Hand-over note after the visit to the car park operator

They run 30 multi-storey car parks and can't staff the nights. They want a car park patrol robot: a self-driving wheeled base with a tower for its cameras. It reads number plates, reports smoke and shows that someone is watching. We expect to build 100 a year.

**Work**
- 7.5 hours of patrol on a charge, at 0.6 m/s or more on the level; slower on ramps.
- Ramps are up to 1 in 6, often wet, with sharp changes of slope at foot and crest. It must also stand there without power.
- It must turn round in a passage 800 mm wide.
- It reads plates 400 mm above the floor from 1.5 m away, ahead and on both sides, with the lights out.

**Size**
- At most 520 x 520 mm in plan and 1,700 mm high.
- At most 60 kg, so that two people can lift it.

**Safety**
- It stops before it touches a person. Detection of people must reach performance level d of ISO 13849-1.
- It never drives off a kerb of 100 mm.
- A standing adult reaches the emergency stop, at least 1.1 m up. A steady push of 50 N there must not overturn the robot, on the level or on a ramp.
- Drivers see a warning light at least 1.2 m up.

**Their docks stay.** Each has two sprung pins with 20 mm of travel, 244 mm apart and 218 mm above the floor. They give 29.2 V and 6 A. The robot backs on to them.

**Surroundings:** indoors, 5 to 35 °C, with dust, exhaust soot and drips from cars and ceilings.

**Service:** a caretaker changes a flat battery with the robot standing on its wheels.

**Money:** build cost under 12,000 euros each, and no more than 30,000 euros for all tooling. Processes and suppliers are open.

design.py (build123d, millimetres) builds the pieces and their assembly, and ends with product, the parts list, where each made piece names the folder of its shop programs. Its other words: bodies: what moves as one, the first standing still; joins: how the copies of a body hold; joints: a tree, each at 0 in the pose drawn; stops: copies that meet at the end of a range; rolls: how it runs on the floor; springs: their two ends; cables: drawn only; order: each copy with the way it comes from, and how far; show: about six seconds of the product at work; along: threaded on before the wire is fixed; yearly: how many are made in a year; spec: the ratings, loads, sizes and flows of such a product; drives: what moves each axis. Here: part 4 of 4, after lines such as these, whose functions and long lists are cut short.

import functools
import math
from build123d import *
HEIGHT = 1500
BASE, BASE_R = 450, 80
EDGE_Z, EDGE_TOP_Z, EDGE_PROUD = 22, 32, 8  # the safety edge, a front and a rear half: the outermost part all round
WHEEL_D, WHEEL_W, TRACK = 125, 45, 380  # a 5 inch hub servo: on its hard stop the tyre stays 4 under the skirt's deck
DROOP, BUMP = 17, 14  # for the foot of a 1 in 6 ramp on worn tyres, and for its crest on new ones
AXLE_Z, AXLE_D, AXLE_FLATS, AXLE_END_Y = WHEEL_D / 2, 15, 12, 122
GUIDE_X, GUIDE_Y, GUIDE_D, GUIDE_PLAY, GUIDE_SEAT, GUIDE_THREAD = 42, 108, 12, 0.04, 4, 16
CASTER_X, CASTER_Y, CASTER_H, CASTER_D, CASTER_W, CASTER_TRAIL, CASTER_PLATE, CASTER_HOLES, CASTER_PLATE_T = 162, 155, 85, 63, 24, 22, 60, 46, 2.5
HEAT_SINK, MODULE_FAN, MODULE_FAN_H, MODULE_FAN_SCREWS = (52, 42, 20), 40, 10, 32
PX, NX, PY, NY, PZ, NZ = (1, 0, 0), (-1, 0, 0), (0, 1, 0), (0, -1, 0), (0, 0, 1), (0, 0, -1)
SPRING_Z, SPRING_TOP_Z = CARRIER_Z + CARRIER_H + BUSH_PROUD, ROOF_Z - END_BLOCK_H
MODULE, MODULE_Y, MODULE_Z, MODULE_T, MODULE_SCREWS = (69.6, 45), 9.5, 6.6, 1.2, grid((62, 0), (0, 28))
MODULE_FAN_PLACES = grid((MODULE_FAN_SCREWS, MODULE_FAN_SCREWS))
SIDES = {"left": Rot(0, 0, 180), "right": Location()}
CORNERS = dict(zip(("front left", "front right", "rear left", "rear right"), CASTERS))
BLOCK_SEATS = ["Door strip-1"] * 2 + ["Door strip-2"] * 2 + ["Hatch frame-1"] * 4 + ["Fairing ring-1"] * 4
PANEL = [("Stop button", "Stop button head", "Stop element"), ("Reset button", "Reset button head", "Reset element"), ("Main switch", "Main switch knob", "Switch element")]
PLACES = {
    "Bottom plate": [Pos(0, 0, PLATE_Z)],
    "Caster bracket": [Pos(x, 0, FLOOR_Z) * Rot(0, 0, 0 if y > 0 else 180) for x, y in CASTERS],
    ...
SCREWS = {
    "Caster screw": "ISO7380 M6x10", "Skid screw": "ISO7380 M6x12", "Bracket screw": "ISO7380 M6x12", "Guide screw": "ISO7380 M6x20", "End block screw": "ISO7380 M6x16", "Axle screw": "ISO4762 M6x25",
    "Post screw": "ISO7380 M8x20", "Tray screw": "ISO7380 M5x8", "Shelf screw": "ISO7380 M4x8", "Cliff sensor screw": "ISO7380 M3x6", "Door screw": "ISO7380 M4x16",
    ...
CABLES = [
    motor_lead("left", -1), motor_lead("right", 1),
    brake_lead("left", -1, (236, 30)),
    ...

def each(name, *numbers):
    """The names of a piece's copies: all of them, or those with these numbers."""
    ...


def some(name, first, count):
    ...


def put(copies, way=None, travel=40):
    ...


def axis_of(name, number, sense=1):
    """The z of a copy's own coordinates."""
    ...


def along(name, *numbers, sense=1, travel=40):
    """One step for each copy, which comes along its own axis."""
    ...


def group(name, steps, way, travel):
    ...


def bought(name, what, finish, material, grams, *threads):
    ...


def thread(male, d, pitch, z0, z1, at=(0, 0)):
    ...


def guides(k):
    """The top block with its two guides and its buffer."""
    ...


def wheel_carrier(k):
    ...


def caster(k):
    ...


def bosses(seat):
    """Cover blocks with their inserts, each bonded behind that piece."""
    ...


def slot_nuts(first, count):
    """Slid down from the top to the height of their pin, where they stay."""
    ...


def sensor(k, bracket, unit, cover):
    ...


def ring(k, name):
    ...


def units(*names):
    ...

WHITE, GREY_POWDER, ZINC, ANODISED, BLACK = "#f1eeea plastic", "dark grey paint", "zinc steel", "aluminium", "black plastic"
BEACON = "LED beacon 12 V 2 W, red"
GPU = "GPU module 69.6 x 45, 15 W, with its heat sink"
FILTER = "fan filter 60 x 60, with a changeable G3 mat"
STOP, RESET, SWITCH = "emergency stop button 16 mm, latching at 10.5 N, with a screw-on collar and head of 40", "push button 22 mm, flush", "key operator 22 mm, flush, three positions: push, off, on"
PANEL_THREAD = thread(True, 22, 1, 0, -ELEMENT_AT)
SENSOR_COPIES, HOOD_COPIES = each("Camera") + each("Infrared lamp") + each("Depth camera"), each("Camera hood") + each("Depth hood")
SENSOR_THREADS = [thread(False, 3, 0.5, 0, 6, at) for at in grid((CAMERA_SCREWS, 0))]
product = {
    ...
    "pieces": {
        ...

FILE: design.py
        **bought("Reset button", RESET, BLACK, "PA6", 15, PANEL_THREAD), **bought("Reset button head", RESET, "blue plastic", "PA6", 2),
        **bought("Main switch", SWITCH, BLACK, "PA6", 15, PANEL_THREAD), **bought("Main switch knob", SWITCH, "chrome", "brass", 2),
        **bought("Stop element", "contact element for 16 mm buttons, two NC contacts 24 V 2 A", "dark grey plastic", "PA6", 18),
        **bought("Reset element", "contact element for 22 mm buttons, one NO contact 24 V 6 A", "dark grey plastic", "PA6", 22),
        **bought("Switch element", "cam switch element for 22 mm operators, 32 V 32 A, with a second contact of 6 A", "dark grey plastic", "PA6", 110),
        **bought("Ring lug", "ring terminal M6 for 2.5 mm2", "tin", "copper", 2),
        **bought("Panel nut M16", "panel nut M16 x 1", BLACK, "PA6", 1, thread(False, 16, 1, 0, 5)), **bought("Panel nut M22", "panel nut M22 x 1", BLACK, "PA6", 2, thread(False, 22, 1, 0, 6)),
        **bought("Safety edge", "pressure-sensing safety edge 24 V, hollow profile 8 deep that switches after 1.5, made to length", "black rubber", "rubber EPDM", 75),
        **bought("Camera", "USB camera 4 megapixels, 5 V 1.5 W, with 2.8 mm lens, 105 x 57 degrees", "black paint", "aluminium", 150, *SENSOR_THREADS),
        **bought("Infrared lamp", "infrared LED lamp 12 V 3 W", "black paint", "aluminium", 110, *SENSOR_THREADS),
        **bought("Depth camera", "time-of-flight depth camera, USB, 5 V 2 W", "aluminium", "aluminium", 120, *SENSOR_THREADS),
        **bought("Carrier board", "carrier board 100 x 80 for the GPU module, 19 V", "#1c4a30 plastic", "FR4", 80, *(thread(False, 3, 0.5, MODULE_Z, 0, at) for at in MODULE_SCREWS)),
        **bought("GPU module", GPU, "#1d6a80 plastic", "FR4", 20), **bought("Heat sink", GPU, "black paint", "aluminium", 60, *(thread(False, 3, 0.5, HEAT_SINK[2], HEAT_SINK[2] - 8, at) for at in MODULE_FAN_PLACES)),
        **bought("Module fan", "fan 40 x 10, 5 V 1 W, 3 l/s", BLACK, "PBT", 16),
        **bought("Fan", "fan 60 x 25, 12 V 2.4 W, 11 l/s, 55 Pa", BLACK, "PBT", 60),
        **bought("Filter frame", FILTER, BLACK, "ABS", 11), **bought("Filter mat", FILTER, "#b4b4b4 rubber", "foam", 1),
        **bought("Grommet", "slit membrane grommet for a 26 mm hole", "black rubber", "rubber EPDM", 3),
        **bought("Hood seal", "self-adhesive foam tape 5 x 5, felt-faced, black, cut to length", "black rubber", "foam", 1),
        **bought("Antenna", "stub antenna for 4G and Wi-Fi, bulkhead type", BLACK, "ABS", 14, thread(True, 6, 1, 0, -12)),
        **bought("Beacon foot", BEACON, "#d8d8dc plastic", "ABS", 55), **bought("Beacon lens", BEACON, "#a81c3c plastic", "PC", 32),
        **bought("Cable bush", "snap bushing for a 26 mm hole", BLACK, "PA6", 2),
        **bought("Column bush", "rubber bush 12 x 6 with steel sleeve for M4", "black rubber", "rubber EPDM", 1),
        **bought("Seam seal", "self-adhesive foam tape 2 x 2, cut to length", "#b4b4b4 rubber", "foam", 1),
        **bought("Deck nut", "self-clinching nut M8", ZINC, "steel", 4, thread(False, 8, 1.25, -1.4, 5.5)),
        **bought("Slot nut", "T-slot nut M5 for slot 8, with spring ball", ZINC, "steel", 7, thread(False, 5, 0.8, -0.5, -6.2)),
        **bought("Mast pin", "spring pin ISO 8752 5 x 10", "blackened steel", "spring steel", 1), **bought("Skid sleeve", "compression limiter 9 x 6 for M6, knurled", ZINC, "steel", 2),
        **bought("Cap standoff", "hexagon standoff M4 x 100, male and female", "brass", "brass", 34, thread(True, 4, 0.7, 0, -6), thread(False, 4, 0.7, 100, 88)),
        "Contact nut": {"bought": "ISO4032 M6"}, "Antenna nut": {"bought": "ISO4035 M6"},
        "Insert": {"bought": "INSERT M4x8"}, "Dowel": {"bought": "ISO2338 6x16"}, "Roof standoff": {"bought": "STANDOFF M3x15"}, "Tower standoff": {"bought": "STANDOFF M3x12"}, "Cover standoff": {"bought": "STANDOFF M4x4"},
        **{name: {"bought": size} for name, size in SCREWS.items()},
    },
    "bodies": {
        "frame": ["Bottom plate-1"],
        **{f"{side} carrier": [f"Wheel carrier-{k}", f"Axle cap-{k}", f"Motor stator-{k}", f"Brake magnet-{k}", *some("Axle screw", 2 * k - 1, 2), *some("Guide bush", 2 * k - 1, 2), *some("Guide bush", 2 * k + 3, 2),
                               *some("Hub bearing inner ring", 2 * k - 1, 2)] for k, side in enumerate(SIDES, 1)},
        **{f"{side} drive wheel": [f"Motor rotor-{k}", f"Tyre-{k}", f"Brake disc-{k}", *some("Hub bearing outer ring", 2 * k - 1, 2)] for k, side in enumerate(SIDES, 1)},
        **{f"{corner} fork": [f"Caster fork-{k}"] for k, corner in enumerate(CORNERS, 1)},
        **{f"{corner} caster wheel": [f"Caster wheel-{k}"] for k, corner in enumerate(CORNERS, 1)},
    },
    "joins": [
        *([bush, f"Wheel carrier-{k // 2 % 2 + 1}", "glue"] for k, bush in enumerate(each("Guide bush"))),  # retaining compound; a press would close the bush on its balls
        *([insert, block, "press"] for insert, block in zip(each("Insert"), each("Cover block"))),  # knurled, and melted in with a hot tip
        *([block, seat, "glue"] for block, seat in zip(each("Cover block"), BLOCK_SEATS)),
        *([copy, "Middle shell-1", "glue"] for copy in each("Light lens") + each("Lap strip") + each("Hatch frame") + each("Seam seal")),
        *([copy, "Skirt-1", "glue"] for copy in each("Door strip") + each("Safety edge")),
        *([window, "Column-1", "glue"] for window in each("Window")),
        *([bush, f"{plate}-1", "press"] for bush, plate in zip(each("Cable bush"), ["Roof"] * 6 + ["Top deck"] * 2 + ["Neck ring"] * 2 + ["Middle ring"] * 2)),  # their barbs snap behind the plate
        *([f"{contacts}-1", f"{operator}-1", "press"] for operator, _, contacts in PANEL),  # a bayonet with a locking lever
        *([standoff, "Roof-1", "press"] for standoff in each("Roof standoff")),  # self-clinching: the head's teeth are pressed into the sheet
        *([standoff, "Tower plate-1", "press"] for standoff in each("Tower standoff")),
        *([standoff, "Sonar bracket-2", "press"] for standoff in each("Cover standoff")),
        *([nut, "Top deck-1", "press"] for nut in each("Deck nut")),
        *([bush, "Column-1", "press"] for bush in each("Column bush")),
        *([dowel, "Mast foot-1", "press"] for dowel in each("Dowel")),
        *([pin, "Mast-1", "press"] for pin in each("Mast pin")),
        *([limiter, skid, "press"] for limiter, skid in zip(each("Skid sleeve"), each("Skid"))),
        *([pad, "Battery strap-1", "glue"] for pad in each("Strap pad")),
        *([washer, guide, "press"] for washer, guide in zip(each("Stop washer"), each("Guide"))),
        *([washer, buffer, "glue"] for washer, buffer in zip(some("Stop washer", 5, 2), each("Buffer"))),
        *([grommet, "Top ring-1", "press"] for grommet in each("Grommet")),
        *(join for cover, unit, seal in zip(HOOD_COPIES, SENSOR_COPIES, each("Hood seal")) for join in ([cover, unit, "glue"], [seal, cover, "glue"])),
        *([pad, "Battery tray-1", "glue"] for pad in each("Battery pad")),
        ["Beacon lens-1", "Beacon foot-1", "glue"],  # comes sealed from its maker
        ["Left fairing-1", "Right fairing-1", "glue"], ["Left fairing-1", "Fairing ring-1", "glue"], ["Right fairing-1", "Fairing ring-1", "glue"],
        ["Ring pad-1", "Middle ring-1", "glue"], ["Ring pad-2", "Top ring-1", "glue"], ["Neck seal-1", "Upper shell-1", "glue"], ["Hatch seal-1", "Hatch frame-1", "glue"],
    ],
    # Four springs of 1.19 N/mm press with 43 N each. With their own 65 N the drive wheels carry 239 N of 523. On a ramp of 1 in 6 they need a grip of 0.36 to stand
    #   and 0.41 to climb, at its foot too; treaded rubber has about 0.5 on a wet deck, and 0.8 on a dry one, which takes the casters over a lip of 10 from rest (169 N).
    # The stop button latches at 10.5 N. A push there lifts the rear casters at 33 N (11 facing down the ramp); at 7 degrees the springs are on their stops, and at 10
    #   the body stands on its skids. It rights itself from there, and overturns only under a held 65 N (42 on the ramp), or 27 J; at full speed it has 13 J.
    "joints": [
        *(joint for side, y in zip(SIDES, (-1, 1)) for joint in (
            {"name": f"{side} suspension", "type": "slide", "on": "frame", "moves": f"{side} carrier", "at": [0, y * GUIDE_Y, AXLE_Z], "axis": PZ, "range": [-DROOP, BUMP]},
            {"name": f"{side} wheel", "type": "hinge", "on": f"{side} carrier", "moves": f"{side} drive wheel", "at": [0, y * TRACK / 2, AXLE_Z], "axis": NY})),
        *(joint for corner, (x, y) in CORNERS.items() for joint in (
            {"name": f"{corner} swivel", "type": "hinge", "on": "frame", "moves": f"{corner} fork", "at": [x, y, CASTER_H - 10], "axis": PZ},
            {"name": f"{corner} caster", "type": "hinge", "on": f"{corner} fork", "moves": f"{corner} caster wheel", "at": [x + CASTER_TRAIL, y, CASTER_D / 2], "axis": NY})),
    ],
    "stops": [stop for k, side in enumerate(SIDES, 1) for stop in (
        {"joint": f"{side} suspension", "at": -DROOP, "between": [f"Guide bush-{2 * k}", f"Stop washer-{2 * k}"]},
        {"joint": f"{side} suspension", "at": BUMP, "between": [f"Wheel carrier-{k}", f"Stop washer-{k + 4}"]})],
    "springs": [{"copy": copy, "from": [f"{side} carrier", list(place.position)], "to": ["frame", [*list(place.position)[:2], SPRING_TOP_Z]]}
                for copy, place, side in zip(each("Spring"), PLACES["Spring"], ("left", "left", "right", "right"))],
    "drives": [{"joint": f"{side} wheel", "by": [f"Motor stator-{k}", f"Motor rotor-{k}"], "rated": 4, "peak": 10, "speed": 1200, "brake": True} for k, side in enumerate(SIDES, 1)],
    "rolls": {"along": NX, "wheels": [*([f"{side} wheel", f"Tyre-{k}"] for k, side in enumerate(SIDES, 1)), *([f"{corner} caster", f"Caster wheel-{k}"] for k, corner in enumerate(CORNERS, 1))]},
    # Rails. 25.6 V from the battery, 30 A: its socket, main fuse, main switch, power board. From there
    #   drives, 20 A fuse: contactor, dual driver (30 A peak a channel), and to each hub motor one lead with its phases, Hall sensors and encoder;
    #   both brakes (8 W each) hang on this rail too: the driver's brake output, the safety relay's contact, the power board. A blown fuse, the open contactor,
    #     a fault of the driver or the safety relay each closes them;
    #   19 V, 5 A, from the converter: navigation computer (speaker, CAN, Ethernet, the lidars' scans, the battery's gauge) and GPU carrier (four cameras on USB, the module's fan);
    #   12 V, 2 A, from the power board's regulator: router, and both control boards, which make their own 5 V and 3.3 V;
    #   25.6 V, 2 A fuse, 0.8 A: safety relay, and from it lidars, cliff sensors, both halves of the safety edge and the contactor's coil.
    # The power board's small plugs differ by pin-out: JST XH with 2 pins for 12 V and 4 for the inlets' sense lines, VH with 2 for the safety relay and 3 for the key,
    #   PH with 2 for each brake and 3 for the brakes' feed. No lead of the battery's voltage fits a 12 V socket.
    # The safety relay's 18 inputs in use: stop button 2, reset 1, mirror contact 1, lidars 4, cliff pairs 4, edges 4, the driver's ready contact 2; the monitor lead also brings both encoders.
    #   Its 10 outputs: torque off 2, stop input 1, contactor 1, and 3 to each lidar, which choose the field.
    # Stops. The motors can run 1.3 m/s. The safety relay measures speed and direction, and chooses the fields by them: 400 beyond the covers on the side that leads,
    #   up to the patrol speed of 0.7 m/s (half of that on ramps); 50 up to 0.1 m/s, and all round while it turns on the spot; none under 0.02 m/s, the last stretch to the dock.
    #   A field, or the cliff pair that leads, makes the driver brake at 1.5 m/s2, within 235 (0.1 s of delay; on a ramp 0.3 m/s2, within 240). The cliff sensors look 300 ahead of the casters.
    #   They switch at 530: a ramp's crest lets the robot pass, and a kerb of 100 stops it.
    #   At standstill, or if the speed doesn't fall as it should, the relay takes off the torque on two channels and closes the brakes. Overspeed and the edges do so at once.
    #   A stop bars only the direction of its cause: the robot backs or turns away by itself, under the other fields, and goes on when the way is clear.
    #   An edge stands 8 proud. From 0.02 m/s it needs 4.7 of that: 1 until the skirt lies on the bottom plate, 1.5 to switch and 2.2 to stop.
    #   The stop button brakes in the same way, then drops the contactor, whose mirror contact the relay watches; only the reset button ends that stop. The computers stay on.
    #   With the key at push, the battery feeds the brakes alone, through a 2 A fuse, and the robot rolls by hand; a pack that has run flat is changed through the door.
    # The base's control board switches the three light boards and reads the ultrasonic and inertial sensors and the two charge inlets; the tower's switches
    # the lamps, beacon and fan and reads the smoke sensor; it is the same board, so three of its inputs and its second CAN plug are spare.
    # CAN runs from the computer through the base's board and the driver to the tower's.
    # The dock's contacts and the socket charge at 29.2 V, 6 A, through a diode and a 10 A fuse, ahead of the main switch: off is off, and it still charges.
    # The fan blows downward. Air comes in under the cap's rim, meets the smoke sensor first, passes two filters, whose mats are changed under the cap, cools the tower
    # and the base, and leaves by the vents over the slot. It doesn't reach lenses or windows. The GPU module's own fan gives its sink about 2 K/W: 70 C in the tower's 40.
    "cables": CABLES,
    # The screws come with a dry nylon patch. No liquid threadlocker is used: it cracks ABS and acrylic.
    "order": [
        # The base is built on its roof, and all that lies below the slot goes in from underneath: it comes out the same way, with the electrics and the tower in place.
        put("Roof"), put("Roof standoff", NZ, 20), put(some("Cable bush", 1, 6), PZ, 20), put("Tall post", PZ), put("Short post", NZ),
        *(step for k in (1, 2) for step in group(f"guides {k}", guides(k), NZ, 40)), put(some("End block screw", 5, 4), PZ),
        *group("middle shell", [put("Middle shell"), *(step for k in (1, 2, 3) for step in (*along("Light lens", k), *along("Light board", k, sense=-1), put(some("Light screw", 3 * k - 2, 3), axis_of("Light lens", k), 15))),
                                *along("Hatch frame", sense=-1), *bosses("Hatch frame-1"), *along("Hatch seal", travel=20),
                                *along("Charge contact"), *along("Contact nut", 1, 2, travel=20), *along("Ring lug", travel=20), *along("Contact nut", 3, 4, travel=20),
                                *(put([f"{operator}-1", f"{head}-1"], axis_of(operator, 1)) for operator, head, _ in PANEL[1:]), *along("Panel nut M22"),
                                put("Lap strip", PZ), put("Seam seal", PZ, 20)], NZ, 320), put("Shell screw", NZ, 20),
        *group("skirt", [put("Skirt"), *along("Door strip", sense=-1), *bosses("Door strip-1"), *bosses("Door strip-2"),
                         put("Safety edge", NZ), *along("Charge socket"), *along("Panel nut M16", 1, travel=30)], NZ, 180), put("Skirt screw", NZ, 20),
        put("Spring", NZ, 170), *(step for k, side in enumerate(SIDES, 1) for step in group(f"{side} wheel carrier", wheel_carrier(k), NZ, 130)),
        put(some("Stop washer", 1, 4), NZ), put(each("End block", 1, 3), NZ), put(some("Guide screw", 1, 4), NZ),
        *group("chassis", [put("Bottom plate"), *(step for k in range(1, 5) for step in group(f"skid {k}", [put([f"Skid-{k}"]), put([f"Skid sleeve-{k}"], PZ, 10)], NZ, 20)), put("Skid screw", NZ, 20),
                           *(step for k, corner in enumerate(CORNERS, 1) for step in group(f"{corner} caster", caster(k), PZ, 100)), put("Bracket screw", NZ),
                           *group("tray", [put("Battery tray"), put("Battery pad", PZ), put("Battery socket", NX), put("Socket screw", NX, 20)], PZ, 100), put("Tray screw", PZ, 20)], NZ, 150),
        put(some("End block screw", 1, 4), NZ), put(some("Post screw", 1, 4), NZ),
        put("Cliff sensor", PZ), put("Cliff sensor screw", PZ, 20),
        *units("Driver", "Inertial sensor", "Safety relay", "Contactor", "Speaker"),
        put(["Power board-1", "Control board-1"], PZ, 200), put(some("Board screw", 1, 10), PZ, 20),
        put("Computer shelf", PZ, 200), put("Shelf screw", PZ, 20), *units("Navigation computer", "Main fuse"),
        *group("top deck", [put("Top deck"), put("Deck nut", NZ, 20), put(some("Cable bush", 7, 2), PZ, 20), put(["Sonar bracket-1"], NZ),
                            *group("rear sonar bracket", [put(["Sonar bracket-2"]), *along("Cover standoff", sense=-1, travel=10)], NZ, 40), put("Sonar bracket screw", NZ, 20),
                            *along("Ultrasonic sensor"), *along("Panel nut M16", *range(2, 8), travel=30)], PZ, 40),
        put(some("Post screw", 5, 4), PZ), *units("Router", "Converter"),
        put("Lidar", PZ, 260), put("Lidar screw", PZ, 70),
        *({"put": each(name), "path": [[-10, 0, 0], [0, 0, 45], [5, 22 * side, 0], [0, 0, 160]]} for name, side in (("Reset element", 1), ("Switch element", -1))),
        *group("tower", [
            put("Mast foot"), put("Dowel", NZ, 20), put("Mast", PZ), put(some("Mast screw", 1, 4), NZ),
            *ring(1, "Neck ring")], PZ, 60),
        put("Foot screw", PZ, 130),
        *sensor(7, "Depth bracket-1", "Depth camera-1", "Depth hood-1"), *ring(2, "Middle ring"), put(["Ring pad-1"], PZ, 480), put("Fan", PZ), put("Fan screw", PZ),
        *along("Mast pin", 12, travel=15), slot_nuts(23, 2), slot_nuts(25, 2),
        *group("vision computer", [put("Tower plate"), put("Tower standoff", NX, 20), put(["Carrier board-1", "Control board-2"], PX), put(some("Board screw", 11, 8), PX, 20),
                                   put(["GPU module-1", "Heat sink-1"], PZ, 20), put(some("Board screw", 19, 2), PX, 30),
                                   put("Module fan", PX, 20), put("Module fan screw", PX, 20)], PX, 100), put(some("Slot screw", 15, 4), PX, 20),
        *(step for k in (4, 5, 6, 1, 2, 3) for step in sensor(k, f"Camera bracket-{k}", SENSOR_COPIES[k - 1], HOOD_COPIES[k - 1])),
        *group("top ring", [put("Top ring"), put("Grommet", PZ, 20), put(["Ring pad-2"], PZ, 20), put("Antenna", PZ), put("Antenna nut", NZ, 20), *units("Smoke sensor"),
                            put(each("Filter frame") + each("Filter mat"), PZ, 20), put("Filter screw", PZ, 20),
                            *along("Stop button"), *along("Panel nut M16", 8), *along("Stop element", sense=-1, travel=20)], PZ, 100),
        put(some("Mast screw", 5, 4), PZ), put("Cap standoff", PZ),
        *group("column", [put("Column"), *along("Window", travel=20)], PZ, 960),
        *group("upper cover", [put("Upper shell"), put("Neck seal", PZ, 20),
                               *group("fairing", [put("Fairing ring"), *bosses("Fairing ring-1"), put("Left fairing", NY, 170), put("Right fairing", PY, 170)], PZ, 20), put("Fairing screw", NZ, 20)], PZ, 1150),
        *along("Cover screw", travel=20), *along("Column bush", travel=20), *along("Column screw", travel=20), *along("Stop button collar"), *along("Stop button head"),
        put("Cap", PZ, 150), put(["Beacon foot-1", "Beacon lens-1"], PZ), put("Beacon screw", PZ, 70),
        *along("Hatch"), put("Hatch screw", axis_of("Hatch", 1), 20),
        put("Battery", PX, 390), *group("strap", [put("Battery strap"), *along("Strap pad", travel=20)], PX, 90), put("Strap screw", PZ, 15),  # through the door, with the robot on its wheels
        *along("Battery door"), put("Door screw", axis_of("Battery door", 1), 20),
    ],
    "show": [
        {"light": True, "seconds": 0.5},
        {"move": {"roll": 700}, "seconds": 2},
        {"move": {"left suspension": 8, "right suspension": 8}, "seconds": 0.4},
        {"move": {"left suspension": 0, "right suspension": 0}, "seconds": 0.4},
        {"move": {f"{corner} swivel": 180 for corner in CORNERS}, "seconds": 0.7},
        {"move": {"roll": 0}, "seconds": 2},
    ],
    "spec": {
        "size": [BASE + 2 * EDGE_PROUD, BASE + 2 * EDGE_PROUD, HEIGHT],
        "grams": 50000,
        "volts": 25.6, "watts": 118, "run_hours": 7.5,
    },
}
